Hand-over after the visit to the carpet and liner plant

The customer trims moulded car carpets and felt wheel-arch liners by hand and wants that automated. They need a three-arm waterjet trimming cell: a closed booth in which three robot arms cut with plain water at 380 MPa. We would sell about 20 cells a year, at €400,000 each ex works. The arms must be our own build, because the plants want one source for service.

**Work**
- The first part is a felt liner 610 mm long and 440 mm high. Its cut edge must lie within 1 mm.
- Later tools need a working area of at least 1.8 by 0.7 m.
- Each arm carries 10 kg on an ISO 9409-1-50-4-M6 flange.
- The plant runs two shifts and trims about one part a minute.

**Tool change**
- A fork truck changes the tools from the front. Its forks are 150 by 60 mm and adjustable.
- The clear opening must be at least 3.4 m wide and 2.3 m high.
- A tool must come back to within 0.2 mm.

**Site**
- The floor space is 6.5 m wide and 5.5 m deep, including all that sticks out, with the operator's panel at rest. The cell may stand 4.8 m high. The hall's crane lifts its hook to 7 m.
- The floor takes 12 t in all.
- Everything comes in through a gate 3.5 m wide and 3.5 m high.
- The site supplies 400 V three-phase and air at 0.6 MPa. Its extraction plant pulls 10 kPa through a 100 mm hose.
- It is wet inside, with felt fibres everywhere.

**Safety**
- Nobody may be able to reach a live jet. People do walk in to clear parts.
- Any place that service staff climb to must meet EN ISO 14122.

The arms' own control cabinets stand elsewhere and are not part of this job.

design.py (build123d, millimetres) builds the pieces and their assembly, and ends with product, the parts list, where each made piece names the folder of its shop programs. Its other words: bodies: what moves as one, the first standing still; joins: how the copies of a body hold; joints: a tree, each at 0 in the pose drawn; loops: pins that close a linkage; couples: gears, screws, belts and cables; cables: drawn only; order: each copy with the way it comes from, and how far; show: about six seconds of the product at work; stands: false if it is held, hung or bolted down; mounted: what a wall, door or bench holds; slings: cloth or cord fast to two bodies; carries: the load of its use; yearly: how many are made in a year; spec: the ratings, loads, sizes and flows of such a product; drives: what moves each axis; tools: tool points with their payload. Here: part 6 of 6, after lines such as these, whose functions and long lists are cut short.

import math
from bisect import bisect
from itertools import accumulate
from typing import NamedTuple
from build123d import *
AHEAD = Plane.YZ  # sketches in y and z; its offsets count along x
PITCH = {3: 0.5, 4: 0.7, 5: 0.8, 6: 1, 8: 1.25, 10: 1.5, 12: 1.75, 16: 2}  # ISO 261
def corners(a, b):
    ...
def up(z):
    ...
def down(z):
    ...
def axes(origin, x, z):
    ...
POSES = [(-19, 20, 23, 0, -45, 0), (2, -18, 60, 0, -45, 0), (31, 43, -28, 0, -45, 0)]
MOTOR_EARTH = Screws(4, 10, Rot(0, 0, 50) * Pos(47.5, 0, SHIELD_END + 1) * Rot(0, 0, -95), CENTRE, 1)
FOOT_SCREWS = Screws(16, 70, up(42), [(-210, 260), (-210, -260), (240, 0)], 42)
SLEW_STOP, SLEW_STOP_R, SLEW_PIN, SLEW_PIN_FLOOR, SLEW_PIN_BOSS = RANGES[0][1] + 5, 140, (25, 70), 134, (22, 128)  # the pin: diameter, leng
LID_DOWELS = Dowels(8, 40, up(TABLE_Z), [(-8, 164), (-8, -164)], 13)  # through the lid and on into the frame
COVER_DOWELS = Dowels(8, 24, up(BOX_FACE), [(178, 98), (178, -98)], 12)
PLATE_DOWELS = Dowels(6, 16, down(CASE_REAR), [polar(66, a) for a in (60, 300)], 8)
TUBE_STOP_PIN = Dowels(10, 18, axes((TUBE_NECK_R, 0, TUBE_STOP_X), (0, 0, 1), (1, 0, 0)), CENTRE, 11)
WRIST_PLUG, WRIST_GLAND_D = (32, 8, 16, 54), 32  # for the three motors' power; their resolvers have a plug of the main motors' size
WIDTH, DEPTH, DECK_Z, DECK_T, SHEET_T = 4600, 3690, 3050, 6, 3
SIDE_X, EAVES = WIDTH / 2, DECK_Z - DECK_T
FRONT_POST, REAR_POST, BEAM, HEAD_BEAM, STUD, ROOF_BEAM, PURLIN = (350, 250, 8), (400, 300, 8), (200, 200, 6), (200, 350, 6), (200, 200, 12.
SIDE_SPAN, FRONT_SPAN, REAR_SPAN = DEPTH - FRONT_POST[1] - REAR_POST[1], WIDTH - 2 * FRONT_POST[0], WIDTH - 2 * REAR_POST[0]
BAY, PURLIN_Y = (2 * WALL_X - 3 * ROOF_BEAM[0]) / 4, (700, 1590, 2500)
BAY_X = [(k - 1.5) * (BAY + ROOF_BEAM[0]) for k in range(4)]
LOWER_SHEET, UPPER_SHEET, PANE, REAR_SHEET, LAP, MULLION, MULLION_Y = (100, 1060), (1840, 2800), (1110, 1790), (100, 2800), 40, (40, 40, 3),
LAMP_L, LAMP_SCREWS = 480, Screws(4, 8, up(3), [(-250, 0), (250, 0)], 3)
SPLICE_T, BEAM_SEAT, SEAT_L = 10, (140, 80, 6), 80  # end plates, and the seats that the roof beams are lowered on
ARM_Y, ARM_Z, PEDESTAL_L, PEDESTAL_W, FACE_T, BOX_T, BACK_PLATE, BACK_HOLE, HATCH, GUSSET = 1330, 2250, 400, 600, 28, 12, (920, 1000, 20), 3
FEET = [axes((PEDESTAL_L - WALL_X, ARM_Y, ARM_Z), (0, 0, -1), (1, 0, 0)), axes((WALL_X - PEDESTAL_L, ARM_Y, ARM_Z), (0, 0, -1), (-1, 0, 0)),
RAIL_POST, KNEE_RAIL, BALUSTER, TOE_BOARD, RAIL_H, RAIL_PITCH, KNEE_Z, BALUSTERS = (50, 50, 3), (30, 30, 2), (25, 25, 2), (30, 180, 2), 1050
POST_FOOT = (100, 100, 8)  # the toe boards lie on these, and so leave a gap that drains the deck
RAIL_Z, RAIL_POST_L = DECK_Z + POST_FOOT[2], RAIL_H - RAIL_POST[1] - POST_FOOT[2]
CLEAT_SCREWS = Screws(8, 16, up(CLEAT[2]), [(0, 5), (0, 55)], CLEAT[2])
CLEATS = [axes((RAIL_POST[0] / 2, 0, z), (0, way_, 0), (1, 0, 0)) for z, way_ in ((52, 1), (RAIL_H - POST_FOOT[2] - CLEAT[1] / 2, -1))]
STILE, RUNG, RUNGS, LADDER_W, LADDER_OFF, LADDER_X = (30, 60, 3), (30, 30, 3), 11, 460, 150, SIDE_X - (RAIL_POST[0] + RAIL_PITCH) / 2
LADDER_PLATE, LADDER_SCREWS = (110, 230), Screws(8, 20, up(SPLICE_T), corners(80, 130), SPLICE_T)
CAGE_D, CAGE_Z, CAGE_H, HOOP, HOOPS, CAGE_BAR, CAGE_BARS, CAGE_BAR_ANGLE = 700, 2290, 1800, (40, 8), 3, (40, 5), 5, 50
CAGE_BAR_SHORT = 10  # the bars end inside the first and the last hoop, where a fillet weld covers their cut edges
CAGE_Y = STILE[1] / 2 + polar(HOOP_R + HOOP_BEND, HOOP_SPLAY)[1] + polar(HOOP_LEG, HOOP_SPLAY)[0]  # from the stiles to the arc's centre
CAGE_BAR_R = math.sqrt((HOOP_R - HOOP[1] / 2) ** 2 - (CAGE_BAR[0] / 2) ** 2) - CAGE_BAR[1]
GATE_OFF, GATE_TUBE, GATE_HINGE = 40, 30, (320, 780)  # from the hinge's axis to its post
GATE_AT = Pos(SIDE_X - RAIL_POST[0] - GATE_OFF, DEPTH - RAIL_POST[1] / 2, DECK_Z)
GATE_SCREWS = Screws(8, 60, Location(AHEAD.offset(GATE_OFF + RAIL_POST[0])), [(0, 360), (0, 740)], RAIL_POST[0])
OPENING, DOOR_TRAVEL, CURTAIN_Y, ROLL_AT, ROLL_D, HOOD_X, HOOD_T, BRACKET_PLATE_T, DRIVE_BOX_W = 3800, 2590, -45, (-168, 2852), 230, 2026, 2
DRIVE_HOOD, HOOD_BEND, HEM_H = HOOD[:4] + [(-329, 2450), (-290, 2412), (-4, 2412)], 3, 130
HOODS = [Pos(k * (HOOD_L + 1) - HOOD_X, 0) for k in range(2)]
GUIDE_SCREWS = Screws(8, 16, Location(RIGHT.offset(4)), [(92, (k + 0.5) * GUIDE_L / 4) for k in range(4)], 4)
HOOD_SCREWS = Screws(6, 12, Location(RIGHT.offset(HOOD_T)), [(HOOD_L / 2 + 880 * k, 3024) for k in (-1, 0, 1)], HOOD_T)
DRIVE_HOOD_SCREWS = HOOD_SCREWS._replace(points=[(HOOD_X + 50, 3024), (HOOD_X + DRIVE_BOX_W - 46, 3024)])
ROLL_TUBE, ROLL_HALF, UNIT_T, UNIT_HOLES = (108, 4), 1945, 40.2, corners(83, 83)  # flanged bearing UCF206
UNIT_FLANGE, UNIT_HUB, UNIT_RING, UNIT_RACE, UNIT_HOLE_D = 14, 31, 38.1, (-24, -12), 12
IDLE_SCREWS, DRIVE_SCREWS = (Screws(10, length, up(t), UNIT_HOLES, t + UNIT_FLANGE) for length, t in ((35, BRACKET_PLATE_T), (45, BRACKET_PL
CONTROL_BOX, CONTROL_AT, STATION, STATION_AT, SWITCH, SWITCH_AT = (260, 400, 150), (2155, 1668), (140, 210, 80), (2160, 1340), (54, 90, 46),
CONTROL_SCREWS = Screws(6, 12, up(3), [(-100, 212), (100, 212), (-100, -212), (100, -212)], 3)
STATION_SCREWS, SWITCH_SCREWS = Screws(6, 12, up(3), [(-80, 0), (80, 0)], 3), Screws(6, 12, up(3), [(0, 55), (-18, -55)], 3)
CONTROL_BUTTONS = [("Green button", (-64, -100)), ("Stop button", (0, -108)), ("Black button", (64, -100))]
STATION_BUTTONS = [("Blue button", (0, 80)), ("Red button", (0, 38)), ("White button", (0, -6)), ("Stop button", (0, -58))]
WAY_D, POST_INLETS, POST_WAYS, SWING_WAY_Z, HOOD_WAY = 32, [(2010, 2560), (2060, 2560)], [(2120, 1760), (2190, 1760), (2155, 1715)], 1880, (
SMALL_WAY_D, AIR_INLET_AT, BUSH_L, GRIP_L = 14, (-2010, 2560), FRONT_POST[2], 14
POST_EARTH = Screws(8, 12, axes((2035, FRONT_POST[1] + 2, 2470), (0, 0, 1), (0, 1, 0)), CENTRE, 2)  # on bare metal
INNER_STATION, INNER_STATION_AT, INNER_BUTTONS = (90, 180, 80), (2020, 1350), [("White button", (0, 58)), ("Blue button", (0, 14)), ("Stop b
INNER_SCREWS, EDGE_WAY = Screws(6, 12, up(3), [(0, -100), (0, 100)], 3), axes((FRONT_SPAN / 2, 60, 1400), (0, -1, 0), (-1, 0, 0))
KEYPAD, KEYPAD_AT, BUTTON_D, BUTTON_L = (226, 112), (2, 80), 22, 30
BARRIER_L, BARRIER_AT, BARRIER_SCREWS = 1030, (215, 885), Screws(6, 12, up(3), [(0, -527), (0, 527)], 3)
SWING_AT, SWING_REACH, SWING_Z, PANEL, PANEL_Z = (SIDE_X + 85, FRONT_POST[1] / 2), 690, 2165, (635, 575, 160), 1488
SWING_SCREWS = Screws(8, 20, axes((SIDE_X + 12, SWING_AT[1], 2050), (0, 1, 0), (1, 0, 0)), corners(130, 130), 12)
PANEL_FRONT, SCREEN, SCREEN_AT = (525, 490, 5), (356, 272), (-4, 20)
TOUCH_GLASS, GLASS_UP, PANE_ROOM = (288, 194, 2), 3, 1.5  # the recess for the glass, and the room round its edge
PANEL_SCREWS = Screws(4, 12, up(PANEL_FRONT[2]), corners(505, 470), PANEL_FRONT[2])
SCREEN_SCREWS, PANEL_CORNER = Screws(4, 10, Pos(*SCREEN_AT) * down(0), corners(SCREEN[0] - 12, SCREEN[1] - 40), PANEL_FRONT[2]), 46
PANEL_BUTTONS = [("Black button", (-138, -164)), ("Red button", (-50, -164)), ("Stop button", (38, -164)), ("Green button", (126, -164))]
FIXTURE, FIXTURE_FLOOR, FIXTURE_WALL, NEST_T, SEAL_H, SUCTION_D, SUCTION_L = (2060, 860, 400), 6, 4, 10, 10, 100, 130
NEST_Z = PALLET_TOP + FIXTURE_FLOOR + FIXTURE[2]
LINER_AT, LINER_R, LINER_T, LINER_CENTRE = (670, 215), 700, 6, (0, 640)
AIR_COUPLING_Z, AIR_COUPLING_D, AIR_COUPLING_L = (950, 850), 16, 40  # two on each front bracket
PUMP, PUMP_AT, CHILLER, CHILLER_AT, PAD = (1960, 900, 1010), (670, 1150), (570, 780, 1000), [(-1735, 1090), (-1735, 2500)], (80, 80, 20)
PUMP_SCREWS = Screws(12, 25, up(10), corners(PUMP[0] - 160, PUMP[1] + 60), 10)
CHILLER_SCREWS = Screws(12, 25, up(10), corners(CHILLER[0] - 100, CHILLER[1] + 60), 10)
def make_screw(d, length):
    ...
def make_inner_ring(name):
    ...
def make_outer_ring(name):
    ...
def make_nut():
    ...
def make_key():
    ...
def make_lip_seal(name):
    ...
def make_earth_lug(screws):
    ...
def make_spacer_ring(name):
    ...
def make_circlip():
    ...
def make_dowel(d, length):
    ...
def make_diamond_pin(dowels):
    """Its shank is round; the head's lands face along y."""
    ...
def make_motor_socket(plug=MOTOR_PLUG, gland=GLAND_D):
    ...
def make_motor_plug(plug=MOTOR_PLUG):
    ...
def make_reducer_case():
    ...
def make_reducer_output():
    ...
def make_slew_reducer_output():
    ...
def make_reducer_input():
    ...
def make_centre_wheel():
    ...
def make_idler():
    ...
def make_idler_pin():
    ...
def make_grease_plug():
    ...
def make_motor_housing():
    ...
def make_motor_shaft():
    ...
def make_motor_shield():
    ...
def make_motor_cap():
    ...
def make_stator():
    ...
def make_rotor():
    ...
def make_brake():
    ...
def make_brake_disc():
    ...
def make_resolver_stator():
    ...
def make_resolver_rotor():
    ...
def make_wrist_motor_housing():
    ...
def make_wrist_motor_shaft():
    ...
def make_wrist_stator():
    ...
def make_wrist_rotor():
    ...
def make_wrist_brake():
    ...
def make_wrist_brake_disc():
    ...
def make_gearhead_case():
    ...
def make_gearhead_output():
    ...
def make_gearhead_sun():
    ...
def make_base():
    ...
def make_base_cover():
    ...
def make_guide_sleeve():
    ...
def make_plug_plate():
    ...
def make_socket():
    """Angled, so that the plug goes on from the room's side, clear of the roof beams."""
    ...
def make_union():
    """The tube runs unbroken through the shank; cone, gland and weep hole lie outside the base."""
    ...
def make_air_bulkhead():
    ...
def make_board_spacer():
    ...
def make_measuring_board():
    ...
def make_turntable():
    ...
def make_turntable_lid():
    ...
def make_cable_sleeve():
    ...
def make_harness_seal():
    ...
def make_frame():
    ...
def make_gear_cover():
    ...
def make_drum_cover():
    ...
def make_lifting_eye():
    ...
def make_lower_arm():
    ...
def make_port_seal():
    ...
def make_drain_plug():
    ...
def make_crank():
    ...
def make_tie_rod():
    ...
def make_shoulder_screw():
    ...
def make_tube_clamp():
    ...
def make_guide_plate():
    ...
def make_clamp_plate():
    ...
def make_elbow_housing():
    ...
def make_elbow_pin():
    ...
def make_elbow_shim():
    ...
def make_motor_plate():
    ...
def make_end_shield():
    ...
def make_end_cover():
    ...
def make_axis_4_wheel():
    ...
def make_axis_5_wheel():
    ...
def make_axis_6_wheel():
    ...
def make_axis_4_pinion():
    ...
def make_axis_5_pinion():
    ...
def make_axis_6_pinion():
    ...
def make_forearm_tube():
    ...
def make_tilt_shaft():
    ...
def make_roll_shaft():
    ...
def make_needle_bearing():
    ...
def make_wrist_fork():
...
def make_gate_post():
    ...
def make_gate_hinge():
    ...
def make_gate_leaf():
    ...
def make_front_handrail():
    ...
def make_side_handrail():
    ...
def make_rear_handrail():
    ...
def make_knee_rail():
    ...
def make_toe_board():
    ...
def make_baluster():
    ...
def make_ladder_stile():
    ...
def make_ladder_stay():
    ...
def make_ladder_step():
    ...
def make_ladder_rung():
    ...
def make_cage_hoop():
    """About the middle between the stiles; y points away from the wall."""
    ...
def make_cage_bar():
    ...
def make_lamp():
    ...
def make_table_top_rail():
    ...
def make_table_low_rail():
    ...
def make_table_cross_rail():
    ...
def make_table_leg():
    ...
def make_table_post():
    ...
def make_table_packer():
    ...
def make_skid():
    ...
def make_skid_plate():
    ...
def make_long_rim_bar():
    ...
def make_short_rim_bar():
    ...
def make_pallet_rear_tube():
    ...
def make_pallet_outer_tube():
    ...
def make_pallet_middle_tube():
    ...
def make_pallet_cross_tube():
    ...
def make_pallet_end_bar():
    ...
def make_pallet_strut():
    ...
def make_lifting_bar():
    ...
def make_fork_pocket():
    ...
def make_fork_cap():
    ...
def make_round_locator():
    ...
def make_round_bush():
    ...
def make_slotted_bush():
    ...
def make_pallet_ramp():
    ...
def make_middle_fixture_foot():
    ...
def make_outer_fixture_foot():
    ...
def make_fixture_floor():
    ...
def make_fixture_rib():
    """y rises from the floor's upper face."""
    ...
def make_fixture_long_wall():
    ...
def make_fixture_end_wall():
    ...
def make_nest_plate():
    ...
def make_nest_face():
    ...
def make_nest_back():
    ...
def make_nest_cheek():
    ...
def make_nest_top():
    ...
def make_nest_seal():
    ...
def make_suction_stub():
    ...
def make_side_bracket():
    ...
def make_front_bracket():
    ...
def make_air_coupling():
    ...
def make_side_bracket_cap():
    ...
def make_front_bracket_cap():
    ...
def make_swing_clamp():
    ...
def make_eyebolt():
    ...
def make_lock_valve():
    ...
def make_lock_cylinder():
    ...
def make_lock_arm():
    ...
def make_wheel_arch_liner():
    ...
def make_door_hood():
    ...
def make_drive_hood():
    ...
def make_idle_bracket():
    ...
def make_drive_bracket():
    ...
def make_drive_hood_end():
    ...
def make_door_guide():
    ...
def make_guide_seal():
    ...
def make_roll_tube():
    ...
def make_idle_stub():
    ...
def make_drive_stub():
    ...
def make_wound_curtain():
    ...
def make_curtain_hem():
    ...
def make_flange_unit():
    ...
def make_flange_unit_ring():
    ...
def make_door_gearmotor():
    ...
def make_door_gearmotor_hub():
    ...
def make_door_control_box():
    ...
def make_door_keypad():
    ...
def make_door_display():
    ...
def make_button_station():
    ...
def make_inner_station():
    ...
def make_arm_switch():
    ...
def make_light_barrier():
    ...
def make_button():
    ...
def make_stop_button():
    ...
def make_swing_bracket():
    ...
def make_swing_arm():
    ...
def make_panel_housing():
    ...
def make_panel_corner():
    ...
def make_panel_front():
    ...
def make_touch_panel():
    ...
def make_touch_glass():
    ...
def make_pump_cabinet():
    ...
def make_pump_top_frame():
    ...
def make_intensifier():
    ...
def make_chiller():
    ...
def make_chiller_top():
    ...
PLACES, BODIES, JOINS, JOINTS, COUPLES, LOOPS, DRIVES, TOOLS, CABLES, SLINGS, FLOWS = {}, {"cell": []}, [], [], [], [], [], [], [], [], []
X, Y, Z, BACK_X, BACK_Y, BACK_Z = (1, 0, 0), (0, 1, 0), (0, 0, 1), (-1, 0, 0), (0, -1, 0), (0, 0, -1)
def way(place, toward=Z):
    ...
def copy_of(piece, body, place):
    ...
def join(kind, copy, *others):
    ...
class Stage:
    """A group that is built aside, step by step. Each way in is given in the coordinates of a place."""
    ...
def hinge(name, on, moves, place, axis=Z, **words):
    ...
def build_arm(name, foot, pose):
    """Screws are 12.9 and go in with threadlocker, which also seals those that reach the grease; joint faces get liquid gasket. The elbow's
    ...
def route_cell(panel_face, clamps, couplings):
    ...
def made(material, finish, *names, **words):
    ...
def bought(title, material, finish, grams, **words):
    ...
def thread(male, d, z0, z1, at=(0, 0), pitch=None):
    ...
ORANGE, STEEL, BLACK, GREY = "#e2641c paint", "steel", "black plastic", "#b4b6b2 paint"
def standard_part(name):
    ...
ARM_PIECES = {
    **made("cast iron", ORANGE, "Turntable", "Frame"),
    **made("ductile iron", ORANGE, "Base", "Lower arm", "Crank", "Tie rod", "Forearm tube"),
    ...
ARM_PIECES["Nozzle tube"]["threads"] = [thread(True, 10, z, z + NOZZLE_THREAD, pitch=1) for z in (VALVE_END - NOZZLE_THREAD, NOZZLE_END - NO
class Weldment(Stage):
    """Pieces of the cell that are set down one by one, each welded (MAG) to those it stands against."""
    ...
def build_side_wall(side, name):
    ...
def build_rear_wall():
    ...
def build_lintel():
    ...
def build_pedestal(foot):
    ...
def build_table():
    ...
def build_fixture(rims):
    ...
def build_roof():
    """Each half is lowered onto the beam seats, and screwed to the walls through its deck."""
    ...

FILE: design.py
def build_guardrail(deck_under):
    edge, posts, cleated, top = RAIL_POST[0] / 2, {}, [], DECK_Z + RAIL_H - RAIL_POST[1] / 2
    spot = lambda i, j: (edge - SIDE_X + RAIL_PITCH * i, edge + RAIL_PITCH * j)
    loop = [(5, 4), (5, 3), (5, 2), (5, 1), *[(i, 0) for i in range(5, 0, -1)], *[(0, j) for j in range(4)], *[(i, 4) for i in range(5)]]
    for key in loop:
        (x, y), inward = spot(*key), [((k == 0) - (k == last)) * (POST_FOOT[0] / 2 - edge) for k, last in zip(key, loop[0])]
        foot = cell.weld("Post foot", Pos(x + inward[0], y + inward[1], DECK_Z), [deck_under(x)])
        stand = Pos(x, y, RAIL_Z) * Rot(0, 0, 180 * (key == (0, 0)))
        piece = {loop[0]: "Gate post", (0, 0): "Corner post", (5, 0): "Corner post"}.get(key, "Rail post")
        posts[key] = cell.weld(piece, stand * upright(0, 0), [foot])
        if piece == "Corner post":
            cleated.append((stand, foot))
    for a, b in zip(loop, loop[1:]):  # the last bay is the ladder's, and has a gate
        bay, infill = axes((*spot(*a), RAIL_Z), (b[0] - a[0], b[1] - a[1], 0), Z), Weldment("rail bay")
        toe = infill.weld("Toe board", bay * Pos(edge, 0, TOE_BOARD[1] / 2))
        bars = infill.bring([copy_of("Baluster", "cell", bay * upright(RAIL_PITCH * (k + 1) / (BALUSTERS + 1), 0, TOE_BOARD[1])) for k in range(BALUSTERS)], bay, travel=50)
        knee = infill.weld("Knee rail", bay * Pos(edge, 0, KNEE_Z - POST_FOOT[2]), bars, travel=50)
        join("weld", toe, *bars, posts[a], posts[b])
        join("weld", knee, posts[a], posts[b])
        cell.take(infill, bay, travel=1100)
    front = cell.weld("Front handrail", Pos(-SIDE_X, edge, top), [posts[i, 0] for i in range(6)])
    for stand, foot in cleated:
        for place, seat_ in zip(CLEATS, (foot, front)):
            cell.weld("Rail cleat", stand * place, [seat_], frame=stand * place)
            cell.screws(CLEAT_SCREWS, "cell", stand * place)
    cell.weld("Rear handrail", Pos(-SIDE_X, DEPTH - edge, top), [posts[i, 4] for i in range(5)])
    for i in (0, 5):
        cell.weld("Side handrail", fore_aft(spot(i, 0)[0], RAIL_POST[0], top), [posts[i, j] for j in (1, 2, 3)])

    gate = cell.bring([copy_of("Gate hinge", "cell", GATE_AT), copy_of("Gate leaf", "gate", GATE_AT)], GATE_AT, BACK_Y, 60)
    cell.screws(GATE_SCREWS, "cell", GATE_AT)
    hinge("gate", "cell", "gate", GATE_AT * up(sum(GATE_HINGE) / 2), range=[0, 90], holds_by=gate)

def build_ladder():
    ladder, y, stiles, tops = Weldment("ladder"), DEPTH + LADDER_OFF + STILE[1] / 2, [], []
    for side in (-1, 1):
        x = LADDER_X + side * (LADDER_W + STILE[0]) / 2
        stiles.append(ladder.weld("Ladder stile", upright(x, y)))
        stays = [ladder.weld("Ladder stay", fore_aft(x, DEPTH + SPLICE_T, EAVES - drop), stiles[-1:], BACK_Y) for drop in (STILE[1] / 2, LADDER_PLATE[1] - STILE[1])]
        ladder.weld("Ladder plate", ladder_plate_at(side), stays, BACK_Y)
        tops.append(stays[0])
    for k in range(1, RUNGS + 1):
        ladder.weld("Ladder rung", Pos(LADDER_X - LADDER_W / 2, y, DECK_Z * k / RUNGS - RUNG[1] / 2), stiles, Y)
    ladder.weld("Ladder step", Pos(LADDER_X, DEPTH + (LADDER_OFF + SPLICE_T) / 2, EAVES), tops)
    hoops = [ladder.weld("Cage hoop", Pos(LADDER_X, y, CAGE_Z + HOOP[0] / 2 + (CAGE_H - HOOP[0]) * k / (HOOPS - 1)), stiles, Y) for k in range(HOOPS)]
    for k in range(CAGE_BARS):  # each bears on the hoops with both its edges
        toward = Pos(LADDER_X, y + CAGE_Y) * Rot(0, 0, CAGE_BAR_ANGLE * (k - CAGE_BARS // 2))
        ladder.weld("Cage bar", toward * upright(0, CAGE_BAR_R, CAGE_Z + CAGE_BAR_SHORT), hoops, BACK_Y, 100, toward)
    cell.take(ladder, Location(), Y)
    for side in (-1, 1):
        cell.screws(LADDER_SCREWS, "cell", ladder_plate_at(side))


def build_bushes(posts):
    for piece, holes in (("Cable bush", POST_HOLES), ("Small bush", SMALL_POST_HOLES)):
        for side, places in holes.items():
            for place in places:
                cell.put(piece, "cell", place, travel=20, press=posts[side][0])
    cell.earth(POST_EARTH, "cell")


def build_door():
    axle, roll = Pos(0, *ROLL_AT) * Location(AHEAD), Weldment("door roll")
    ends = [axle * Rot(0, 180, 0), axle]
    tube = roll.weld("Roll tube", axle, body="door roll")
    stubs = [roll.weld(piece, end * up(ROLL_HALF), [tube], frame=end, body="door roll") for piece, end in zip(("Idle stub", "Drive stub"), ends)]
    curtain = roll.put("Wound curtain", "door roll", axle, travel=4200)
    join("glue", curtain, tube)  # its top slat is riveted to the tube
    for end, stub in zip(ends, stubs):
        place = end * up(HOOD_X - BRACKET_PLATE_T)
        join("press", roll.bring([copy_of("Flange unit", "cell", place), copy_of("Flange unit ring", "door roll", place)], place)[1], stub)  # and locked by the ring's two set screws
    for side in (-1, 1):
        rail, place = Stage("door guide"), guide_at(side)
        guide = rail.put("Door guide", "cell", place)
        join("glue", rail.put("Guide seal", "cell", place, BACK_X), guide)
        cell.take(rail, Location(), BACK_Y, 400)
        cell.screws(GUIDE_SCREWS, "cell", place, 100)
    cell.put("Curtain hem", "curtain", Pos(0, CURTAIN_Y, DOOR_TRAVEL + 10), travel=600)
    cell.take(roll, Location(), BACK_Y, 400)
    cell.screws(IDLE_SCREWS, "cell", ends[0] * up(HOOD_X - BRACKET_PLATE_T))
    motor = cell.bring([copy_of("Door gearmotor", "cell", axle * up(HOOD_X)), copy_of("Door gearmotor hub", "door roll", axle * up(HOOD_X))], axle)
    cell.screws(DRIVE_SCREWS, "cell", axle * up(HOOD_X - BRACKET_PLATE_T), 160)
    for end, side in zip(ends, (-1, 1)):
        nuts = [copy_of("Nut M10", "cell", end * down(HOOD_X - BRACKET_PLATE_T - UNIT_FLANGE) * Pos(*spot)) for spot in UNIT_HOLES]
        cell.bring(nuts, Location(), path=[(-20 * side, 0, 0), (0, -300, 0)])
    for place in HOODS:
        cell.put("Door hood", "cell", place, BACK_Y, 400)
        cell.screws(HOOD_SCREWS, "cell", place)
    cover = Weldment("drive hood")
    cover.weld("Drive hood end", Pos(HOOD_X + DRIVE_BOX_W - SHEET_T, 0) * Location(AHEAD), [hood := cover.weld("Drive hood", Location())], X)
    cover.put("Small bush", "cell", Pos(*HOOD_WAY, DRIVE_HOOD[-1][1] + BUSH_L / 2), BACK_Z, 20, press=hood)
    cell.take(cover, Location(), BACK_Y, 400)
    cell.screws(DRIVE_HOOD_SCREWS, "cell")
    per_degree = math.radians(ROLL_D / 2)
    hinge("door roll", "cell", "door roll", axle * up(HOOD_X - 20), BACK_Z, range=[0, DOOR_TRAVEL / per_degree])
    top = (0, CURTAIN_Y, ROLL_AT[1] + 10)
    JOINTS.append({"name": "door", "type": "cord", "on": "cell", "moves": "curtain", "at": top, "axis": BACK_Z, "range": [0, DOOR_TRAVEL]})
    COUPLES.append({"follows": "door", "drive": "door roll", "ratio": per_degree, "drum": curtain})
    DRIVES.append({"joint": "door roll", "by": motor, "rated": 64, "peak": 130, "speed": 600, "brake": True})
    for x in (0, -1700, 1700):
        CABLES.append({"d": 6, "finish": "grey plastic", "through": [["cell", [x, *top[1:]], BACK_Z], ["curtain", [x, CURTAIN_Y, DOOR_TRAVEL + 10 + HEM_H], BACK_Z]]})


def buttons(stage, body, place, row):
    for piece, spot in row:
        stage.put(piece, body, place * Pos(*spot), travel=50)


def hang(piece, place, screws):
    cell.put(piece, "cell", place, travel=320)
    cell.screws(screws, "cell", place, 320)


def build_controls():
    box = facing(*CONTROL_AT)
    cell.bring([copy_of("Door control box", "cell", box), copy_of("Door keypad", "cell", box * Pos(*KEYPAD_AT, CONTROL_BOX[2])), copy_of("Door display", "cell", box * Pos(KEYPAD_AT[0] + 8, KEYPAD_AT[1], CONTROL_BOX[2] + 2))], box)
    cell.screws(CONTROL_SCREWS, "cell", box, 180)
    buttons(cell, "cell", box * up(CONTROL_BOX[2]), CONTROL_BUTTONS)
    hung = [("Button station", facing(*STATION_AT), STATION_SCREWS), ("Inner station", post_back(*INNER_STATION_AT), INNER_SCREWS), *[("Arm switch", facing(*p), SWITCH_SCREWS) for p in SWITCH_AT], *[("Light barrier", barrier_at(side), BARRIER_SCREWS) for side in (-1, 1)]]
    for unit in hung:
        hang(*unit)
    buttons(cell, "cell", facing(*STATION_AT) * up(STATION[2]), STATION_BUTTONS)
    buttons(cell, "cell", post_back(*INNER_STATION_AT) * up(INNER_STATION[2]), INNER_BUTTONS)

    pivot = (SWING_AT[0] + SWING_REACH, SWING_AT[1])
    face = facing(pivot[0], PANEL_Z, pivot[1] - PANEL[2] / 2)
    parts = [copy_of("Swing bracket", "cell", Location()), copy_of("Swing arm", "swing arm", Pos(*SWING_AT)), copy_of("Panel housing", "panel", face)]
    caps = [copy_of("Panel corner", "panel", face * Pos(x, y) * turn) for (x, y), turn in zip(corners(*PANEL[:2]), (Location(), Rot(0, 0, 90), Rot(0, 0, 180), Rot(0, 0, 270)))]
    cell.bring(parts + caps, Location(), X)
    cell.screws(SWING_SCREWS, "cell", travel=160)
    cell.put("Cord grip", "cell", Pos(*SWING_AT) * down(1975), travel=30, press=parts[0])
    cell.put("Cord grip", "panel", face * axes((0, PANEL[1] / 2 - GRIP_L, -PANEL[2] / 2), X, BACK_Y), path=[(0, 0, 100), (0, 200, 0)], press=parts[2])
    front, back = Stage("panel front"), face * up(-PANEL_FRONT[2])
    front.put("Panel front", "panel", back)
    join("glue", *front.bring([copy_of("Touch panel", "panel", face * Pos(*SCREEN_AT)), copy_of("Touch glass", "panel", face * Pos(SCREEN_AT[0], SCREEN_AT[1] + GLASS_UP, 8 - TOUCH_GLASS[2]))], face))
    front.screws(SCREEN_SCREWS, "panel", back, 80)
    buttons(front, "panel", face, PANEL_BUTTONS)
    cell.take(front, face)
    cell.screws(PANEL_SCREWS, "panel", back)
    hinge("panel swing", "cell", "swing arm", Pos(*SWING_AT, 2070), range=[-90, 60], holds_by=parts[:2])
    hinge("panel turn", "swing arm", "panel", Pos(*pivot, PANEL_Z + PANEL[1] / 2 + 50), range=[-155, 155], holds_by=parts[1:])  # a stop inside the swivel keeps the cable from winding up
    return face


def build_roof_units():
    for pieces, spot, screws in [(("Pump cabinet", "Pump top frame", "Intensifier"), PUMP_AT, PUMP_SCREWS), *[(("Chiller", "Chiller top"), p, CHILLER_SCREWS) for p in CHILLER_AT]]:
        place = Pos(*spot, DECK_Z + PAD[2])
        cell.bring([copy_of(piece, "cell", place) for piece in pieces], place, travel=1200)
        cell.screws(screws, "cell", place)


ARMS_IN = range(3)
cell = Weldment("cell")
table_rims = build_table()
wall_pieces = {side: build_side_wall(side, name) for side, name in ((-1, "Left"), (1, "Right"))}
build_rear_wall()
build_lintel()
for foot_place in FEET:
    build_pedestal(foot_place)
build_roof()
build_bushes(wall_pieces)
for wall_side, pieces in wall_pieces.items():
    join("glue", cell.put("Window pane", "cell", axes((wall_side * SIDE_X, FRONT_POST[1] + SIDE_SPAN / 2, sum(PANE) / 2), Y, (wall_side, 0, 0))), *pieces[3:])  # on a bead of elastic polyurethane, whose 4 mm are not drawn
for lamp_x in BAY_X[1:3]:
    for lamp_y in PURLIN_Y[1:]:
        hang("Lamp", Pos(lamp_x, lamp_y) * down(EAVES - PURLIN[1]), LAMP_SCREWS)
for number in sorted(ARMS_IN, reverse=True):
    foot_place = FEET[number]
    cell.take(build_arm(f"arm {number + 1}", foot_place, POSES[number]), Location(), path=[way(foot_place, (0, 0, 40)), (0, 0, -320), (0, -3600, 0)])
    for spot in FOOT_SCREWS.points:
        cell.put(f"Screw M{FOOT_SCREWS.d}x{FOOT_SCREWS.length}", "cell", foot_place * FOOT_SCREWS.under * Pos(*spot), path=[(0, 0, 130), (40, spot[1] * 0.6, 0), (900, 0, 0)])
nest_plate, clamp_places, coupling_places = build_fixture(table_rims)
build_roof_units()
build_door()
panel_face = build_controls()
join("rests", cell.put("Wheel-arch liner", "cell", Pos(LINER_AT[0], ARM_Y + LINER_AT[1], NEST_Z + NEST_T), BACK_Y, 160), nest_plate)
route_cell(panel_face, clamp_places, coupling_places)

WHITE, YELLOW, DARK, PALE = "#eeeeea paint", "#e6c416 paint", "#55534c paint", "#c4c4bc paint"
DOOR, DOOR_BOX, SUPPORT, PUMP_UNIT, COOLER, HMI = ("slatted curtain for a fast roll-up door, with safety edge", "door controller with inverter, 400 V 1.5 kW, fused 24 V supply, safety relay, keypad and display", "support arm with torque hinges, rotation stops and command housing",
                                                   "intensifier pump 400 V 37 kW, 380 MPa 3.8 L/min, with main switch, fuses, filters, dump valve and air pilot valves", "water chiller 400 V 5 kW", "touch panel 15 inch, 24 V 30 W")
GEARMOTOR, UNIT = "hollow-shaft geared motor 400 V 0.75 kW 100 rpm, with brake, encoder, drop catch and two-channel limit switch", "flanged bearing unit UCF206"
LOCK, GATE = "double-acting pneumatic power clamp, an actuator of bore 63 whose toggle locks past centre, 380 N m", "self-closing safety gate 860, with spring hinge and stops"
button_threads = lambda row, z: [thread(False, BUTTON_D, z, z - 6, p, 1.5) for _, p in row]
BOOTH_PIECES = {
    **made("mild steel S235", WHITE, "Left post", "Right post", "Rear post", "Ladder post", "Side beam", "Rear beam", "Anchor lug", "Wall stud", "Wall rib", "Side head beam", "Rear head beam", "Door lintel",
           "Roof beam", "Purlin", "Lamp purlin", "Mullion", "Side sheet", "Rear sheet", "Duct sheet", "Deck plate", "Side port plate", "Rear port plate", "Hold-down pad", "Pedestal back", "Pedestal face", "Pedestal side", "Pedestal web", "Gusset",
           "Table top rail", "Table low rail", "Table cross rail", "Table leg", "Table post", "Table packer", "Skid", "Skid plate", "Skid end", "Left sill", "Right sill", "Wall flange", "Lintel plate", "Beam seat"),
    **made("mild steel S235", YELLOW, "Post foot", "Rail post", "Corner post", "Rail cleat", "Front handrail", "Side handrail", "Rear handrail", "Knee rail", "Toe board", "Baluster", "Ladder stile", "Ladder stay", "Ladder rung", "Ladder plate", "Ladder step", "Cage hoop", "Cage bar", "Gate post"),
    **made("mild steel S235", DARK, "Long rim bar", "Short rim bar", "Pallet rear tube", "Pallet outer tube", "Pallet middle tube", "Pallet cross tube", "Pallet end bar", "Pallet strut", "Lifting bar", "Pallet ramp", "Fork pocket", "Fork cap"),
    **made("stainless steel 420", "stainless steel", "Round locator", "Slotted bush"),
    **made("stainless steel 304", PALE, "Fixture floor", "Fixture long wall", "Fixture end wall", "Suction stub"),  # wet inside, where no paint reaches
    **made("stainless steel 304", "stainless steel", "Nest plate", "Fixture rib", "Nest face", "Nest back", "Nest cheek", "Nest top"),
    **made("mild steel S235", PALE, "Side bracket", "Front bracket", "Side bracket cap", "Front bracket cap", "Middle fixture foot", "Outer fixture foot"),
    **made("mild steel S235", GREY, "Door hood", "Drive hood", "Drive hood end", "Idle bracket", "Drive bracket", "Roll tube", "Idle stub", "Drive stub"),
    **made("aluminium 6063-T6", GREY, "Door guide"),
    **made("aluminium 5052-H32", "aluminium", "Panel front"),
    **made("PC", "clear", "Window pane"),
    **made("rubber EPDM", "#2c8462 rubber", "Nest seal"),
    "Cable bush": bought("rubber cable bush 32", "rubber EPDM", "black rubber", 3), "Small bush": bought("rubber cable bush 14", "rubber EPDM", "black rubber", 1),
    "Deck grommet": bought("rubber grommet 120", "rubber EPDM", "black rubber", 45), "Cord grip": bought("split grommet 40 with cord grip", "rubber EPDM", "black rubber", 20),
    "Guide seal": bought("door guide lining strip", "rubber EPDM", "black rubber", 2500),
    "Wound curtain": bought(DOOR, "aluminium 6063-T6", "#8c8c86 paint", 48000), "Curtain hem": bought(DOOR, "aluminium 6063-T6", "#8c8c86 paint", 9000),
    "Flange unit": bought(UNIT, "cast iron", "blue paint", 850), "Flange unit ring": bought(UNIT, STEEL, STEEL, 250),
    "Door gearmotor": bought(GEARMOTOR, "aluminium A380", "grey paint", 17000), "Door gearmotor hub": bought(GEARMOTOR, STEEL, STEEL, 900),
    "Door control box": bought(DOOR_BOX, STEEL, "#aaa890 paint", 9000, threads=button_threads(CONTROL_BUTTONS, CONTROL_BOX[2])),
    "Door keypad": bought(DOOR_BOX, "PC", "#3c4048 plastic", 90), "Door display": bought(DOOR_BOX, "glass", "#2850c8 plastic", 20),
    "Button station": bought("button box, four holes of 22", "aluminium A380", "#84868a paint", 900, threads=button_threads(STATION_BUTTONS, STATION[2])),
    "Inner station": bought("button box, three holes of 22, IP67", "aluminium A380", YELLOW, 600, threads=button_threads(INNER_BUTTONS, INNER_STATION[2])),
    **{f"{colour} button": bought(f"push button 22 mm, 24 V, {colour.lower()}", "PC", f"{colour.lower()} plastic", 30, threads=[thread(True, BUTTON_D, 0, -20, pitch=1.5)]) for colour in ("Red", "Green", "White", "Black", "Blue")},
    "Stop button": bought("emergency stop button 22 mm, 24 V, two channels", "PC", "red plastic", 60, threads=[thread(True, BUTTON_D, 0, -20, pitch=1.5)]),
    "Arm switch": bought("hand-lever air valve 3/2, 1 MPa, in its holder", "PA6-GF30", BLACK, 250),
    "Light barrier": bought("safety light curtain 24 V, type 4", "aluminium 6063-T6", "#8c8420 paint", 1300),
    "Lamp": bought("sealed LED tube lamp 24 V 12 W IP67", "PC", "white plastic", 450),
    "Swing bracket": bought(SUPPORT, "aluminium A380", PALE, 2500), "Swing arm": bought(SUPPORT, "aluminium 6063-T6", PALE, 6500),
    "Panel housing": bought(SUPPORT, "aluminium 6063-T6", "#d2d2d0 paint", 11000, threads=[thread(False, 4, -PANEL_FRONT[2], -20, p) for p in PANEL_SCREWS.points]),
    "Panel corner": bought(SUPPORT, "PA6", "#38383a plastic", 30),
    "Touch panel": bought(HMI, "PC-ABS", "#5c606c plastic", 2800, threads=[thread(False, 4, 0, 7, p) for p in SCREEN_SCREWS.points]), "Touch glass": bought(HMI, "glass", "#c4d4cc plastic", 280),
    "Swing clamp": bought("pneumatic swing clamp, bore 32, 90 degrees and 16 mm, spring return", "aluminium 6061-T6", "#4a4c52 paint", 520),
    "Lock cylinder": bought(LOCK, "aluminium 6061-T6", "aluminium", 4300), "Lock arm": bought(LOCK, STEEL, "blackened steel", 800),
    "Lock valve": bought("hand-lever air valve 5/2 with detents, 1 MPa, with silencers, a push-in inlet for 16 mm hose and twin push-in outlets for 6 mm hose", "aluminium 6061-T6", "#28282c paint", 560),
    "Round bush": bought("hardened stainless bush DIN 179 A 30x25", "stainless steel 420", "stainless steel", 130),
    "Air coupling": bought("self-sealing quick coupling for 6 mm air hose, M16, 1 MPa", "brass", "#34363c plastic", 95, threads=[thread(True, AIR_COUPLING_D, 0, -12, pitch=1.5)]),
    "Gate hinge": bought(GATE, STEEL, YELLOW, 3500, threads=[{"male": False, "d": 8, "pitch": PITCH[8], "from": [GATE_OFF, y, z], "to": [GATE_OFF - 10, y, z]} for y, z in GATE_SCREWS.points]), "Gate leaf": bought(GATE, STEEL, YELLOW, 9500),
    "Eyebolt": bought("eyebolt DIN 580 M16", STEEL, "zinc steel", 280, threads=[thread(True, 16, 0, -27)]),
    "Wheel-arch liner": bought("moulded felt wheel-arch liner, the workpiece", "felt", "#141418 plastic", 700, prop=True),
    "Pump cabinet": bought(PUMP_UNIT, STEEL, "#d8d6d0 paint", 1250000), "Pump top frame": bought(PUMP_UNIT, STEEL, "#34363c paint", 60000), "Intensifier": bought(PUMP_UNIT, "stainless steel 316", "stainless steel", 90000),
    "Chiller": bought(COOLER, STEEL, "#b8b8b6 paint", 122000), "Chiller top": bought(COOLER, STEEL, "#28282c paint", 8000),
}


def arms_to(*moves):
    return {f"arm {number + 1} axis {k + 1}": angle for number in ARMS_IN for k, angle in enumerate(moves[number])}


def copies(name, piece):
    return [place * piece for place in PLACES[name]]


if __name__ == "__main__":
    assembly = Compound(children=[
        *copies("Skid", make_skid()),  # Skid
        *copies("Skid end", make_skid_end()),  # Skid end
        *copies("Table leg", make_table_leg()),  # Table leg
        *copies("Table packer", make_table_packer()),  # Table packer
        *copies("Table low rail", make_table_low_rail()),  # Table low rail
        *copies("Table post", make_table_post()),  # Table post
        *copies("Table top rail", make_table_top_rail()),  # Table top rail
        *copies("Table cross rail", make_table_cross_rail()),  # Table cross rail
        *copies("Skid plate", make_skid_plate()),  # Skid plate
        *copies("Long rim bar", make_long_rim_bar()),  # Long rim bar
        *copies("Short rim bar", make_short_rim_bar()),  # Short rim bar
        *copies("Round locator", make_round_locator()),  # Round locator
        *copies("Pallet ramp", make_pallet_ramp()),  # Pallet ramp
        *copies("Lock valve", make_lock_valve()),  # Lock valve
        *copies("Screw M6x60", make_screw(6, 60)),  # Screw M6x60
        *copies("Left post", make_left_post()),  # Left post
        *copies("Rear post", make_rear_post()),  # Rear post
        *copies("Left sill", make_left_sill()),  # Left sill
        *copies("Side beam", make_side_beam()),  # Side beam
        *copies("Anchor lug", make_anchor_lug()),  # Anchor lug
        *copies("Side head beam", make_side_head_beam()),  # Side head beam
        *copies("Mullion", make_mullion()),  # Mullion
        *copies("Wall stud", make_wall_stud()),  # Wall stud
        *copies("Side sheet", make_side_sheet()),  # Side sheet
        *copies("Idle bracket", make_idle_bracket()),  # Idle bracket
        *copies("Screw M8x20", make_screw(8, 20)),  # Screw M8x20
        *copies("Right post", make_right_post()),  # Right post
        *copies("Ladder post", make_ladder_post()),  # Ladder post
        *copies("Right sill", make_right_sill()),  # Right sill
        *copies("Drive bracket", make_drive_bracket()),  # Drive bracket
        *copies("Wall flange", make_wall_flange()),  # Wall flange
        *copies("Rear beam", make_rear_beam()),  # Rear beam
        *copies("Rear head beam", make_rear_head_beam()),  # Rear head beam
        *copies("Wall rib", make_wall_rib()),  # Wall rib
        *copies("Beam seat", make_beam_seat()),  # Beam seat
        *copies("Rear sheet", make_rear_sheet()),  # Rear sheet
        *copies("Duct sheet", make_duct_sheet()),  # Duct sheet
        *copies("Screw M10x20", make_screw(10, 20)),  # Screw M10x20
        *copies("Door lintel", make_door_lintel()),  # Door lintel
        *copies("Lintel plate", make_lintel_plate()),  # Lintel plate
        *copies("Pedestal back", make_pedestal_back()),  # Pedestal back
        *copies("Pedestal side", make_pedestal_side()),  # Pedestal side
        *copies("Pedestal web", make_pedestal_web()),  # Pedestal web
        *copies("Pedestal face", make_pedestal_face()),  # Pedestal face
        *copies("Gusset", make_gusset()),  # Gusset
        *copies("Guide sleeve", make_guide_sleeve()),  # Guide sleeve
        *copies("Screw M12x35", make_screw(12, 35)),  # Screw M12x35
        *copies("Roof beam", make_roof_beam()),  # Roof beam
        *copies("Purlin", make_purlin()),  # Purlin
        *copies("Lamp purlin", make_lamp_purlin()),  # Lamp purlin
        *copies("Rear port plate", make_rear_port_plate()),  # Rear port plate
        *copies("Side port plate", make_side_port_plate()),  # Side port plate
        *copies("Hold-down pad", make_hold_down_pad()),  # Hold-down pad
        *copies("Deck plate", make_deck_plate()),  # Deck plate
        *copies("Screw M8x16", make_screw(8, 16)),  # Screw M8x16
        *copies("Post foot", make_post_foot()),  # Post foot
        *copies("Gate post", make_gate_post()),  # Gate post
        *copies("Rail post", make_rail_post()),  # Rail post
        *copies("Corner post", make_corner_post()),  # Corner post
        *copies("Toe board", make_toe_board()),  # Toe board
        *copies("Baluster", make_baluster()),  # Baluster
        *copies("Knee rail", make_knee_rail()),  # Knee rail
        *copies("Front handrail", make_front_handrail()),  # Front handrail
        *copies("Rail cleat", make_rail_cleat()),  # Rail cleat
        *copies("Rear handrail", make_rear_handrail()),  # Rear handrail
        *copies("Side handrail", make_side_handrail()),  # Side handrail
        *copies("Gate hinge", make_gate_hinge()),  # Gate hinge
        *copies("Gate leaf", make_gate_leaf()),  # Gate leaf
        *copies("Screw M8x60", make_screw(8, 60)),  # Screw M8x60
        *copies("Ladder stile", make_ladder_stile()),  # Ladder stile
        *copies("Ladder stay", make_ladder_stay()),  # Ladder stay
        *copies("Ladder plate", make_ladder_plate()),  # Ladder plate
        *copies("Ladder rung", make_ladder_rung()),  # Ladder rung
        *copies("Ladder step", make_ladder_step()),  # Ladder step
        *copies("Cage hoop", make_cage_hoop()),  # Cage hoop
        *copies("Cage bar", make_cage_bar()),  # Cage bar
        *copies("Deck grommet", make_deck_grommet()),  # Deck grommet
        *copies("Cable bush", make_cable_bush()),  # Cable bush
        *copies("Small bush", make_small_bush()),  # Small bush
        *copies("Earth lug M8", make_earth_lug(POST_EARTH)),  # Earth lug M8
        *copies("Screw M8x12", make_screw(8, 12)),  # Screw M8x12
        *copies("Window pane", make_window_pane()),  # Window pane
        *copies("Lamp", make_lamp()),  # Lamp
        *copies("Screw M4x8", make_screw(4, 8)),  # Screw M4x8
        *copies("Wrist boot", make_wrist_boot()),  # Wrist boot
        *copies("Turntable", make_turntable()),  # Turntable
        *copies("Reducer case", make_reducer_case()),  # Reducer case
        *copies("Slew reducer output", make_slew_reducer_output()),  # Slew reducer output
        *copies("Reducer input", make_reducer_input()),  # Reducer input
        *copies("Screw M8x40", make_screw(8, 40)),  # Screw M8x40
        *copies("Centre wheel", make_centre_wheel()),  # Centre wheel
        *copies("Screw M5x20", make_screw(5, 20)),  # Screw M5x20
        *copies("Idler", make_idler()),  # Idler
        *copies("Bearing 3204 inner", make_inner_ring("3204")),  # Bearing 3204 inner
        *copies("Bearing 3204 outer", make_outer_ring("3204")),  # Bearing 3204 outer
        *copies("Idler pin", make_idler_pin()),  # Idler pin
        *copies("Sleeve seal", make_lip_seal("Sleeve seal")),  # Sleeve seal
        *copies("Lid dowel", make_dowel(8, 40)),  # Lid dowel
        *copies("Lid diamond pin", make_diamond_pin(LID_DOWELS)),  # Lid diamond pin
        *copies("Turntable lid", make_turntable_lid()),  # Turntable lid
        *copies("Screw M8x30", make_screw(8, 30)),  # Screw M8x30
        *copies("Cable sleeve", make_cable_sleeve()),  # Cable sleeve
        *copies("Harness seal", make_harness_seal()),  # Harness seal
        *copies("Motor housing", make_motor_housing()),  # Motor housing
        *copies("Motor seal", make_lip_seal("Motor seal")),  # Motor seal
        *copies("Bearing 6205 inner", make_inner_ring("6205")),  # Bearing 6205 inner
        *copies("Bearing 6205 outer", make_outer_ring("6205")),  # Bearing 6205 outer
        *copies("Stator", make_stator()),  # Stator
        *copies("Motor shaft", make_motor_shaft()),  # Motor shaft
        *copies("Rotor", make_rotor()),  # Rotor
        *copies("Bearing 6003 inner", make_inner_ring("6003")),  # Bearing 6003 inner
        *copies("Bearing 6003 outer", make_outer_ring("6003")),  # Bearing 6003 outer
        *copies("Motor shield", make_motor_shield()),  # Motor shield
        *copies("Brake", make_brake()),  # Brake
        *copies("Brake disc", make_brake_disc()),  # Brake disc
        *copies("Screw M4x35", make_screw(4, 35)),  # Screw M4x35
        *copies("Resolver stator", make_resolver_stator()),  # Resolver stator
        *copies("Resolver rotor", make_resolver_rotor()),  # Resolver rotor
        *copies("Earth lug M4", make_earth_lug(MOTOR_EARTH)),  # Earth lug M4
        *copies("Screw M4x10", make_screw(4, 10)),  # Screw M4x10
        *copies("Motor cap", make_motor_cap()),  # Motor cap
        *copies("Screw M5x80", make_screw(5, 80)),  # Screw M5x80
        *copies("Motor socket", make_motor_socket()),  # Motor socket
        *copies("Grease plug", make_grease_plug()),  # Grease plug
        *copies("Screw M8x25", make_screw(8, 25)),  # Screw M8x25
        *copies("Motor plug", make_motor_plug()),  # Motor plug
        *copies("Frame", make_frame()),  # Frame
        *copies("Screw M10x70", make_screw(10, 70)),  # Screw M10x70
        *copies("Base", make_base()),  # Base
        *copies("Slew stop pin", make_dowel(*SLEW_PIN)),  # Slew stop pin
        *copies("Screw M10x50", make_screw(10, 50)),  # Screw M10x50
        *copies("Lower arm", make_lower_arm()),  # Lower arm
        *copies("Bearing 61916 inner", make_inner_ring("61916")),  # Bearing 61916 inner
        *copies("Bearing 61916 outer", make_outer_ring("61916")),  # Bearing 61916 outer
        *copies("Crank seal", make_lip_seal("Crank seal")),  # Crank seal
        *copies("Crank", make_crank()),  # Crank
        *copies("Bearing 32006 inner", make_inner_ring("32006")),  # Bearing 32006 inner
        *copies("Bearing 32006 outer", make_outer_ring("32006")),  # Bearing 32006 outer
        *copies("Elbow seal", make_lip_seal("Elbow seal")),  # Elbow seal
        *copies("Guide plate", make_guide_plate()),  # Guide plate

        *copies("Tube clamp", make_tube_clamp()),  # Tube clamp
        *copies("Screw M6x35", make_screw(6, 35)),  # Screw M6x35
        *copies("Clamp plate", make_clamp_plate()),  # Clamp plate
        *copies("Tube coupling", make_tube_coupling()),  # Tube coupling
        *copies("Port seal", make_port_seal()),  # Port seal
        *copies("Drain plug", make_drain_plug()),  # Drain plug
        *copies("Reducer output", make_reducer_output()),  # Reducer output
        *copies("Screw M10x80", make_screw(10, 80)),  # Screw M10x80
        *copies("Cover dowel", make_dowel(8, 24)),  # Cover dowel
        *copies("Cover diamond pin", make_diamond_pin(COVER_DOWELS)),  # Cover diamond pin
        *copies("Drum cover", make_drum_cover()),  # Drum cover
        *copies("Screw M8x35", make_screw(8, 35)),  # Screw M8x35
        *copies("Gear cover", make_gear_cover()),  # Gear cover
        *copies("Lifting eye", make_lifting_eye()),  # Lifting eye
        *copies("Screw M6x30", make_screw(6, 30)),  # Screw M6x30
        *copies("Elbow housing", make_elbow_housing()),  # Elbow housing
        *copies("Bearing 61911 inner", make_inner_ring("61911")),  # Bearing 61911 inner
        *copies("Bearing 61911 outer", make_outer_ring("61911")),  # Bearing 61911 outer
        *copies("Forearm seal", make_lip_seal("Forearm seal")),  # Forearm seal
        *copies("Needle bearing", make_needle_bearing()),  # Needle bearing
        *copies("Dowel", make_dowel(6, 16)),  # Dowel
        *copies("Plate diamond pin", make_diamond_pin(PLATE_DOWELS)),  # Plate diamond pin
        *copies("Forearm tube", make_forearm_tube()),  # Forearm tube
        *copies("Coil collar", make_coil_collar()),  # Coil collar
        *copies("Set screw", make_set_screw()),  # Set screw
        *copies("Key", make_key()),  # Key
        *copies("Forearm stop pin", make_dowel(*TUBE_STOP_PIN[:2])),  # Forearm stop pin
        *copies("Axis 4 wheel", make_axis_4_wheel()),  # Axis 4 wheel
        *copies("Tilt shaft", make_tilt_shaft()),  # Tilt shaft
        *copies("Bearing 6805 inner", make_inner_ring("6805")),  # Bearing 6805 inner
        *copies("Bearing 6805 outer", make_outer_ring("6805")),  # Bearing 6805 outer
        *copies("Axis 5 wheel", make_axis_5_wheel()),  # Axis 5 wheel
        *copies("Roll shaft", make_roll_shaft()),  # Roll shaft
        *copies("Axis 6 wheel", make_axis_6_wheel()),  # Axis 6 wheel
        *copies("Shaft shim", make_spacer_ring("Shaft shim")),  # Shaft shim
        *copies("Bearing 6000 inner", make_inner_ring("6000")),  # Bearing 6000 inner
        *copies("Bearing 6000 outer", make_outer_ring("6000")),  # Bearing 6000 outer
        *copies("Wrist fork", make_wrist_fork()),  # Wrist fork
        *copies("Screw M6x25", make_screw(6, 25)),  # Screw M6x25
        *copies("Tilt bevel pinion", make_tilt_bevel_pinion()),  # Tilt bevel pinion
        *copies("Roll bevel pinion", make_roll_bevel_pinion()),  # Roll bevel pinion
        *copies("Tilt housing", make_tilt_housing()),  # Tilt housing
        *copies("Bearing 3202 inner", make_inner_ring("3202")),  # Bearing 3202 inner
        *copies("Bearing 3202 outer", make_outer_ring("3202")),  # Bearing 3202 outer
        *copies("Bearing retainer", make_bearing_retainer()),  # Bearing retainer
        *copies("Screw M3x8", make_screw(3, 8)),  # Screw M3x8
        *copies("Tool flange", make_tool_flange()),  # Tool flange
        *copies("Circlip", make_circlip()),  # Circlip
        *copies("Tilt bevel wheel", make_tilt_bevel_wheel()),  # Tilt bevel wheel
        *copies("Screw M4x16", make_screw(4, 16)),  # Screw M4x16
        *copies("Idler bevel", make_idler_bevel()),  # Idler bevel
        *copies("Idler shim", make_spacer_ring("Idler shim")),  # Idler shim
        *copies("Tilt pin", make_tilt_pin()),  # Tilt pin
        *copies("Tilt spacer", make_spacer_ring("Tilt spacer")),  # Tilt spacer
        *copies("Bearing 6002 inner", make_inner_ring("6002")),  # Bearing 6002 inner
        *copies("Bearing 6002 outer", make_outer_ring("6002")),  # Bearing 6002 outer
        *copies("Bearing cap", make_bearing_cap()),  # Bearing cap
        *copies("Small boot band", make_boot_band(1)),  # Small boot band
        *copies("Motor plate", make_motor_plate()),  # Motor plate
        *copies("Wrist motor housing", make_wrist_motor_housing()),  # Wrist motor housing
        *copies("Wrist stator", make_wrist_stator()),  # Wrist stator
        *copies("Wrist motor shaft", make_wrist_motor_shaft()),  # Wrist motor shaft
        *copies("Wrist rotor", make_wrist_rotor()),  # Wrist rotor
        *copies("Gearhead case", make_gearhead_case()),  # Gearhead case
        *copies("Gearhead output", make_gearhead_output()),  # Gearhead output
        *copies("Gearhead sun", make_gearhead_sun()),  # Gearhead sun
        *copies("Axis 4 pinion", make_axis_4_pinion()),  # Axis 4 pinion
        *copies("Axis 5 pinion", make_axis_5_pinion()),  # Axis 5 pinion
        *copies("Axis 6 pinion", make_axis_6_pinion()),  # Axis 6 pinion
        *copies("End shield", make_end_shield()),  # End shield
        *copies("Wrist power socket", make_motor_socket(WRIST_PLUG, WRIST_GLAND_D)),  # Wrist power socket
        *copies("Resolver socket", make_motor_socket()),  # Resolver socket
        *copies("Wrist power plug", make_motor_plug(WRIST_PLUG)),  # Wrist power plug
        *copies("Resolver plug", make_motor_plug()),  # Resolver plug
        *copies("Screw M4x20", make_screw(4, 20)),  # Screw M4x20
        *copies("Wrist brake", make_wrist_brake()),  # Wrist brake
        *copies("Wrist brake disc", make_wrist_brake_disc()),  # Wrist brake disc
        *copies("Screw M3x25", make_screw(3, 25)),  # Screw M3x25
        *copies("End cover", make_end_cover()),  # End cover
        *copies("Screw M5x45", make_screw(5, 45)),  # Screw M5x45
        *copies("Forearm coil", make_forearm_coil()),  # Forearm coil
        *copies("Coil comb", make_coil_comb()),  # Coil comb
        *copies("Collar saddle", make_collar_saddle()),  # Collar saddle
        *copies("Collar clip", make_collar_clip()),  # Collar clip
        *copies("Screw M5x60", make_screw(5, 60)),  # Screw M5x60
        *copies("Screw M5x65", make_screw(5, 65)),  # Screw M5x65
        *copies("Head adapter", make_head_adapter()),  # Head adapter
        *copies("Screw M6x16", make_screw(6, 16)),  # Screw M6x16
        *copies("Water valve", make_water_valve()),  # Water valve
        *copies("Nozzle tube", make_nozzle_tube()),  # Nozzle tube
        *copies("Orifice", make_orifice()),  # Orifice
        *copies("Nozzle nut", make_nozzle_nut()),  # Nozzle nut
        *copies("Elbow shim", make_elbow_shim()),  # Elbow shim
        *copies("Elbow pin", make_elbow_pin()),  # Elbow pin
        *copies("Screw M6x20", make_screw(6, 20)),  # Screw M6x20
        *copies("Tie rod", make_tie_rod()),  # Tie rod
        *copies("Shoulder screw", make_shoulder_screw()),  # Shoulder screw
        *copies("Drum spacer", make_drum_spacer()),  # Drum spacer
        *copies("Drum bracket", make_drum_bracket()),  # Drum bracket
        *copies("Bracket bush", make_bracket_bush()),  # Bracket bush
        *copies("Coil drum", make_coil_drum()),  # Coil drum
        *copies("Drum coil", make_drum_coil()),  # Drum coil
        *copies("Drum saddle", make_drum_saddle()),  # Drum saddle
        *copies("Drum clip", make_drum_clip()),  # Drum clip
        *copies("Shoulder drum", make_shoulder_drum()),  # Shoulder drum
        *copies("Shoulder coil", make_shoulder_coil()),  # Shoulder coil
        *copies("Screw M6x65", make_screw(6, 65)),  # Screw M6x65
        *copies("Plug plate", make_plug_plate()),  # Plug plate
        *copies("Power socket", make_socket()),  # Power socket
        *copies("Signal socket", make_socket()),  # Signal socket
        *copies("Bulkhead union", make_union()),  # Bulkhead union
        *copies("Air bulkhead", make_air_bulkhead()),  # Air bulkhead
        *copies("Board spacer", make_board_spacer()),  # Board spacer
        *copies("Measuring board", make_measuring_board()),  # Measuring board
        *copies("Screw M3x6", make_screw(3, 6)),  # Screw M3x6
        *copies("Base cover", make_base_cover()),  # Base cover
        *copies("Screw M4x12", make_screw(4, 12)),  # Screw M4x12
        *copies("Screw M16x70", make_screw(16, 70)),  # Screw M16x70
        *copies("Pallet rear tube", make_pallet_rear_tube()),  # Pallet rear tube
        *copies("Pallet middle tube", make_pallet_middle_tube()),  # Pallet middle tube
        *copies("Fork pocket", make_fork_pocket()),  # Fork pocket
        *copies("Pallet outer tube", make_pallet_outer_tube()),  # Pallet outer tube
        *copies("Fork cap", make_fork_cap()),  # Fork cap
        *copies("Pallet end bar", make_pallet_end_bar()),  # Pallet end bar
        *copies("Pallet cross tube", make_pallet_cross_tube()),  # Pallet cross tube
        *copies("Lifting bar", make_lifting_bar()),  # Lifting bar
        *copies("Pallet strut", make_pallet_strut()),  # Pallet strut
        *copies("Outer fixture foot", make_outer_fixture_foot()),  # Outer fixture foot
        *copies("Middle fixture foot", make_middle_fixture_foot()),  # Middle fixture foot
        *copies("Fixture floor", make_fixture_floor()),  # Fixture floor
        *copies("Suction stub", make_suction_stub()),  # Suction stub
        *copies("Fixture long wall", make_fixture_long_wall()),  # Fixture long wall
        *copies("Fixture end wall", make_fixture_end_wall()),  # Fixture end wall
        *copies("Nest plate", make_nest_plate()),  # Nest plate
        *copies("Fixture rib", make_fixture_rib()),  # Fixture rib
        *copies("Nest face", make_nest_face()),  # Nest face
        *copies("Nest back", make_nest_back()),  # Nest back
        *copies("Nest cheek", make_nest_cheek()),  # Nest cheek
        *copies("Nest top", make_nest_top()),  # Nest top
        *copies("Side bracket", make_side_bracket()),  # Side bracket
        *copies("Side bracket cap", make_side_bracket_cap()),  # Side bracket cap
        *copies("Front bracket", make_front_bracket()),  # Front bracket
        *copies("Front bracket cap", make_front_bracket_cap()),  # Front bracket cap
        *copies("Swing clamp", make_swing_clamp()),  # Swing clamp
        *copies("Air coupling", make_air_coupling()),  # Air coupling
        *copies("Nest seal", make_nest_seal()),  # Nest seal
        *copies("Eyebolt", make_eyebolt()),  # Eyebolt
        *copies("Round bush", make_round_bush()),  # Round bush
        *copies("Slotted bush", make_slotted_bush()),  # Slotted bush
        *copies("Lock cylinder", make_lock_cylinder()),  # Lock cylinder
        *copies("Lock arm", make_lock_arm()),  # Lock arm
        *copies("Pump cabinet", make_pump_cabinet()),  # Pump cabinet
        *copies("Pump top frame", make_pump_top_frame()),  # Pump top frame
        *copies("Intensifier", make_intensifier()),  # Intensifier
        *copies("Screw M12x25", make_screw(12, 25)),  # Screw M12x25
        *copies("Chiller", make_chiller()),  # Chiller
        *copies("Chiller top", make_chiller_top()),  # Chiller top
        *copies("Roll tube", make_roll_tube()),  # Roll tube
        *copies("Idle stub", make_idle_stub()),  # Idle stub
        *copies("Drive stub", make_drive_stub()),  # Drive stub
        *copies("Wound curtain", make_wound_curtain()),  # Wound curtain
        *copies("Flange unit", make_flange_unit()),  # Flange unit
        *copies("Flange unit ring", make_flange_unit_ring()),  # Flange unit ring
        *copies("Door guide", make_door_guide()),  # Door guide
        *copies("Guide seal", make_guide_seal()),  # Guide seal
        *copies("Curtain hem", make_curtain_hem()),  # Curtain hem
        *copies("Screw M10x35", make_screw(10, 35)),  # Screw M10x35
        *copies("Door gearmotor", make_door_gearmotor()),  # Door gearmotor
        *copies("Door gearmotor hub", make_door_gearmotor_hub()),  # Door gearmotor hub
        *copies("Screw M10x45", make_screw(10, 45)),  # Screw M10x45
        *copies("Nut M10", make_nut()),  # Nut M10
        *copies("Door hood", make_door_hood()),  # Door hood
        *copies("Screw M6x12", make_screw(6, 12)),  # Screw M6x12
        *copies("Drive hood", make_drive_hood()),  # Drive hood
        *copies("Drive hood end", make_drive_hood_end()),  # Drive hood end
        *copies("Door control box", make_door_control_box()),  # Door control box
        *copies("Door keypad", make_door_keypad()),  # Door keypad
        *copies("Door display", make_door_display()),  # Door display
        *copies("Green button", make_button()),  # Green button
        *copies("Stop button", make_stop_button()),  # Stop button
        *copies("Black button", make_button()),  # Black button
        *copies("Button station", make_button_station()),  # Button station
        *copies("Inner station", make_inner_station()),  # Inner station
        *copies("Arm switch", make_arm_switch()),  # Arm switch
        *copies("Light barrier", make_light_barrier()),  # Light barrier
        *copies("Blue button", make_button()),  # Blue button
        *copies("Red button", make_button()),  # Red button
        *copies("White button", make_button()),  # White button
        *copies("Swing bracket", make_swing_bracket()),  # Swing bracket
        *copies("Swing arm", make_swing_arm()),  # Swing arm
        *copies("Panel housing", make_panel_housing()),  # Panel housing
        *copies("Panel corner", make_panel_corner()),  # Panel corner
        *copies("Cord grip", make_cord_grip()),  # Cord grip
        *copies("Panel front", make_panel_front()),  # Panel front
        *copies("Touch panel", make_touch_panel()),  # Touch panel
        *copies("Touch glass", make_touch_glass()),  # Touch glass
        *copies("Wheel-arch liner", make_wheel_arch_liner()),  # Wheel-arch liner
    ])

product = {
    "name": "Three-arm waterjet trimming cell",
    "yearly": 20,
    "pieces": {name: ARM_PIECES.get(name) or BOOTH_PIECES.get(name) or standard_part(name) for name in PLACES},
    "bodies": BODIES,
    "joins": JOINS,
    "joints": sorted(JOINTS, key=lambda joint: "range" not in joint),
    "loops": LOOPS,
    "slings": SLINGS,
    "couples": COUPLES,
    "drives": DRIVES,
    "tools": TOOLS,
    # Supply: 400 V three-phase, 100 A, comes up the rear wall to the pump cabinet, whose fuses feed the pump (37 kW), both chillers (5 kW each) and the door controller (10 A).
    # Earth: a core of each power cable; the booth has a lug on its right post, each main motor one under its cap, and the wrist motors one on their shield.
    # 24 V, 5 A, from the door controller: four lamps, both light barriers, the touch panel and its buttons, both button boxes, the safety edge; its inverter drives the door motor and lifts its brake.
    # Each arm's controller stands in a cabinet of its own, and its cables end at the base's two sockets.
    # Power socket: six servo drives, 400 V; axes 1 to 3 take 6 A (18 A peak) by a cable each, axes 4 to 6 take 1.2 A (3.6 A peak) by one cable; the brakes' 24 V (3.2 A in all) runs in the same cables.
    # Signal socket: 24 V, 0.1 A, and RS-485 to the measuring board, which excites the six resolvers and reads them, by a cable to each main motor and one to the elbow; without the 24 V it counts on from its cell.
    # Behind the elbow the power plug carries nine phases, earth, the brakes' pair and the thermal protectors' pair (14 poles), and the resolver plug three times six cores and their shield (19 poles).
    # The stop buttons, light barriers and the door's limit switch lie in one two-channel loop. It runs to the pump cabinet, and dumps the pressure.
    # From there it goes on to the arms' controllers, whose contactors it opens; that leg is left out with them
    # Once a light barrier is broken the loop stays open, until the blue button inside and then the blue one outside are pressed within five seconds; the white one inside opens the door.
    # The stop buttons also cut the door's inverter. The door shuts at 0.5 m/s, and its safety edge or a light barrier sends it up again.
    # Water at 380 MPa goes from the pump through the deck to each base, and through four coils to the valve: 0.8 L/min a jet. A pilot valve in the pump's cabinet sends the air (0.6 MPa) that opens it.
    # Air also goes through a 5/2 hand valve on the table to either end of both lock cylinders, and through three hand valves on the left post to the clamps.
    # The suction hose takes air and spent water out through the rear wall; separator and blower stand beyond it, and are left out
    "cables": CABLES,
    "order": cell.steps,
    "stands": False,
    "mounted": [f"Anchor lug-{k}" for k in range(1, 5)],
    "carries": [{"on": ["Pump cabinet-1"], "newtons": 3000}, {"on": ["Nest plate-1"], "newtons": 2000}, {"on": ["Deck plate-1"], "newtons": 2000}, {"on": ["Ladder rung-5"], "newtons": 1500}, {"on": ["Front handrail-1"], "newtons": 1000, "way": BACK_Y}],
    "show": [
        {"move": arms_to((-1, 7, 3, -31, -21, 30), (-9, -8, -13, 44, 31, -40), (-2, -28, 39, 20, 7, 30)), "seconds": 1.3},
        {"move": arms_to((-4, -7, -15, -74, 4, 60), (-11, 8, 4, 8, -20, 0), (-24, -38, 36, -9, 15, 60)), "seconds": 1.3},
        {"move": arms_to((29, -16, -9, -93, 66, 0), (-9, 21, -2, 11, -21, 40), (-33, -38, 36, 34, 11, 0)), "seconds": 1.3},
        {"move": arms_to((30, -2, -4, -30, 101, -45), (18, 35, -32, 46, -10, 60), (-10, -34, 46, 7, 8, -45)), "seconds": 1.3},
        {"move": arms_to(*[(0, 0, 0, 0, 0, 0)] * 3), "seconds": 1.3},
    ],
    "spec": {"grams": 10_000_000, "size": [None, None, DECK_Z + PAD[2] + PUMP[2] + 230], "volts": 400, "flows": FLOWS, "loads": [{"in": "Nest plate-1", "bar": 0.1}]},
}
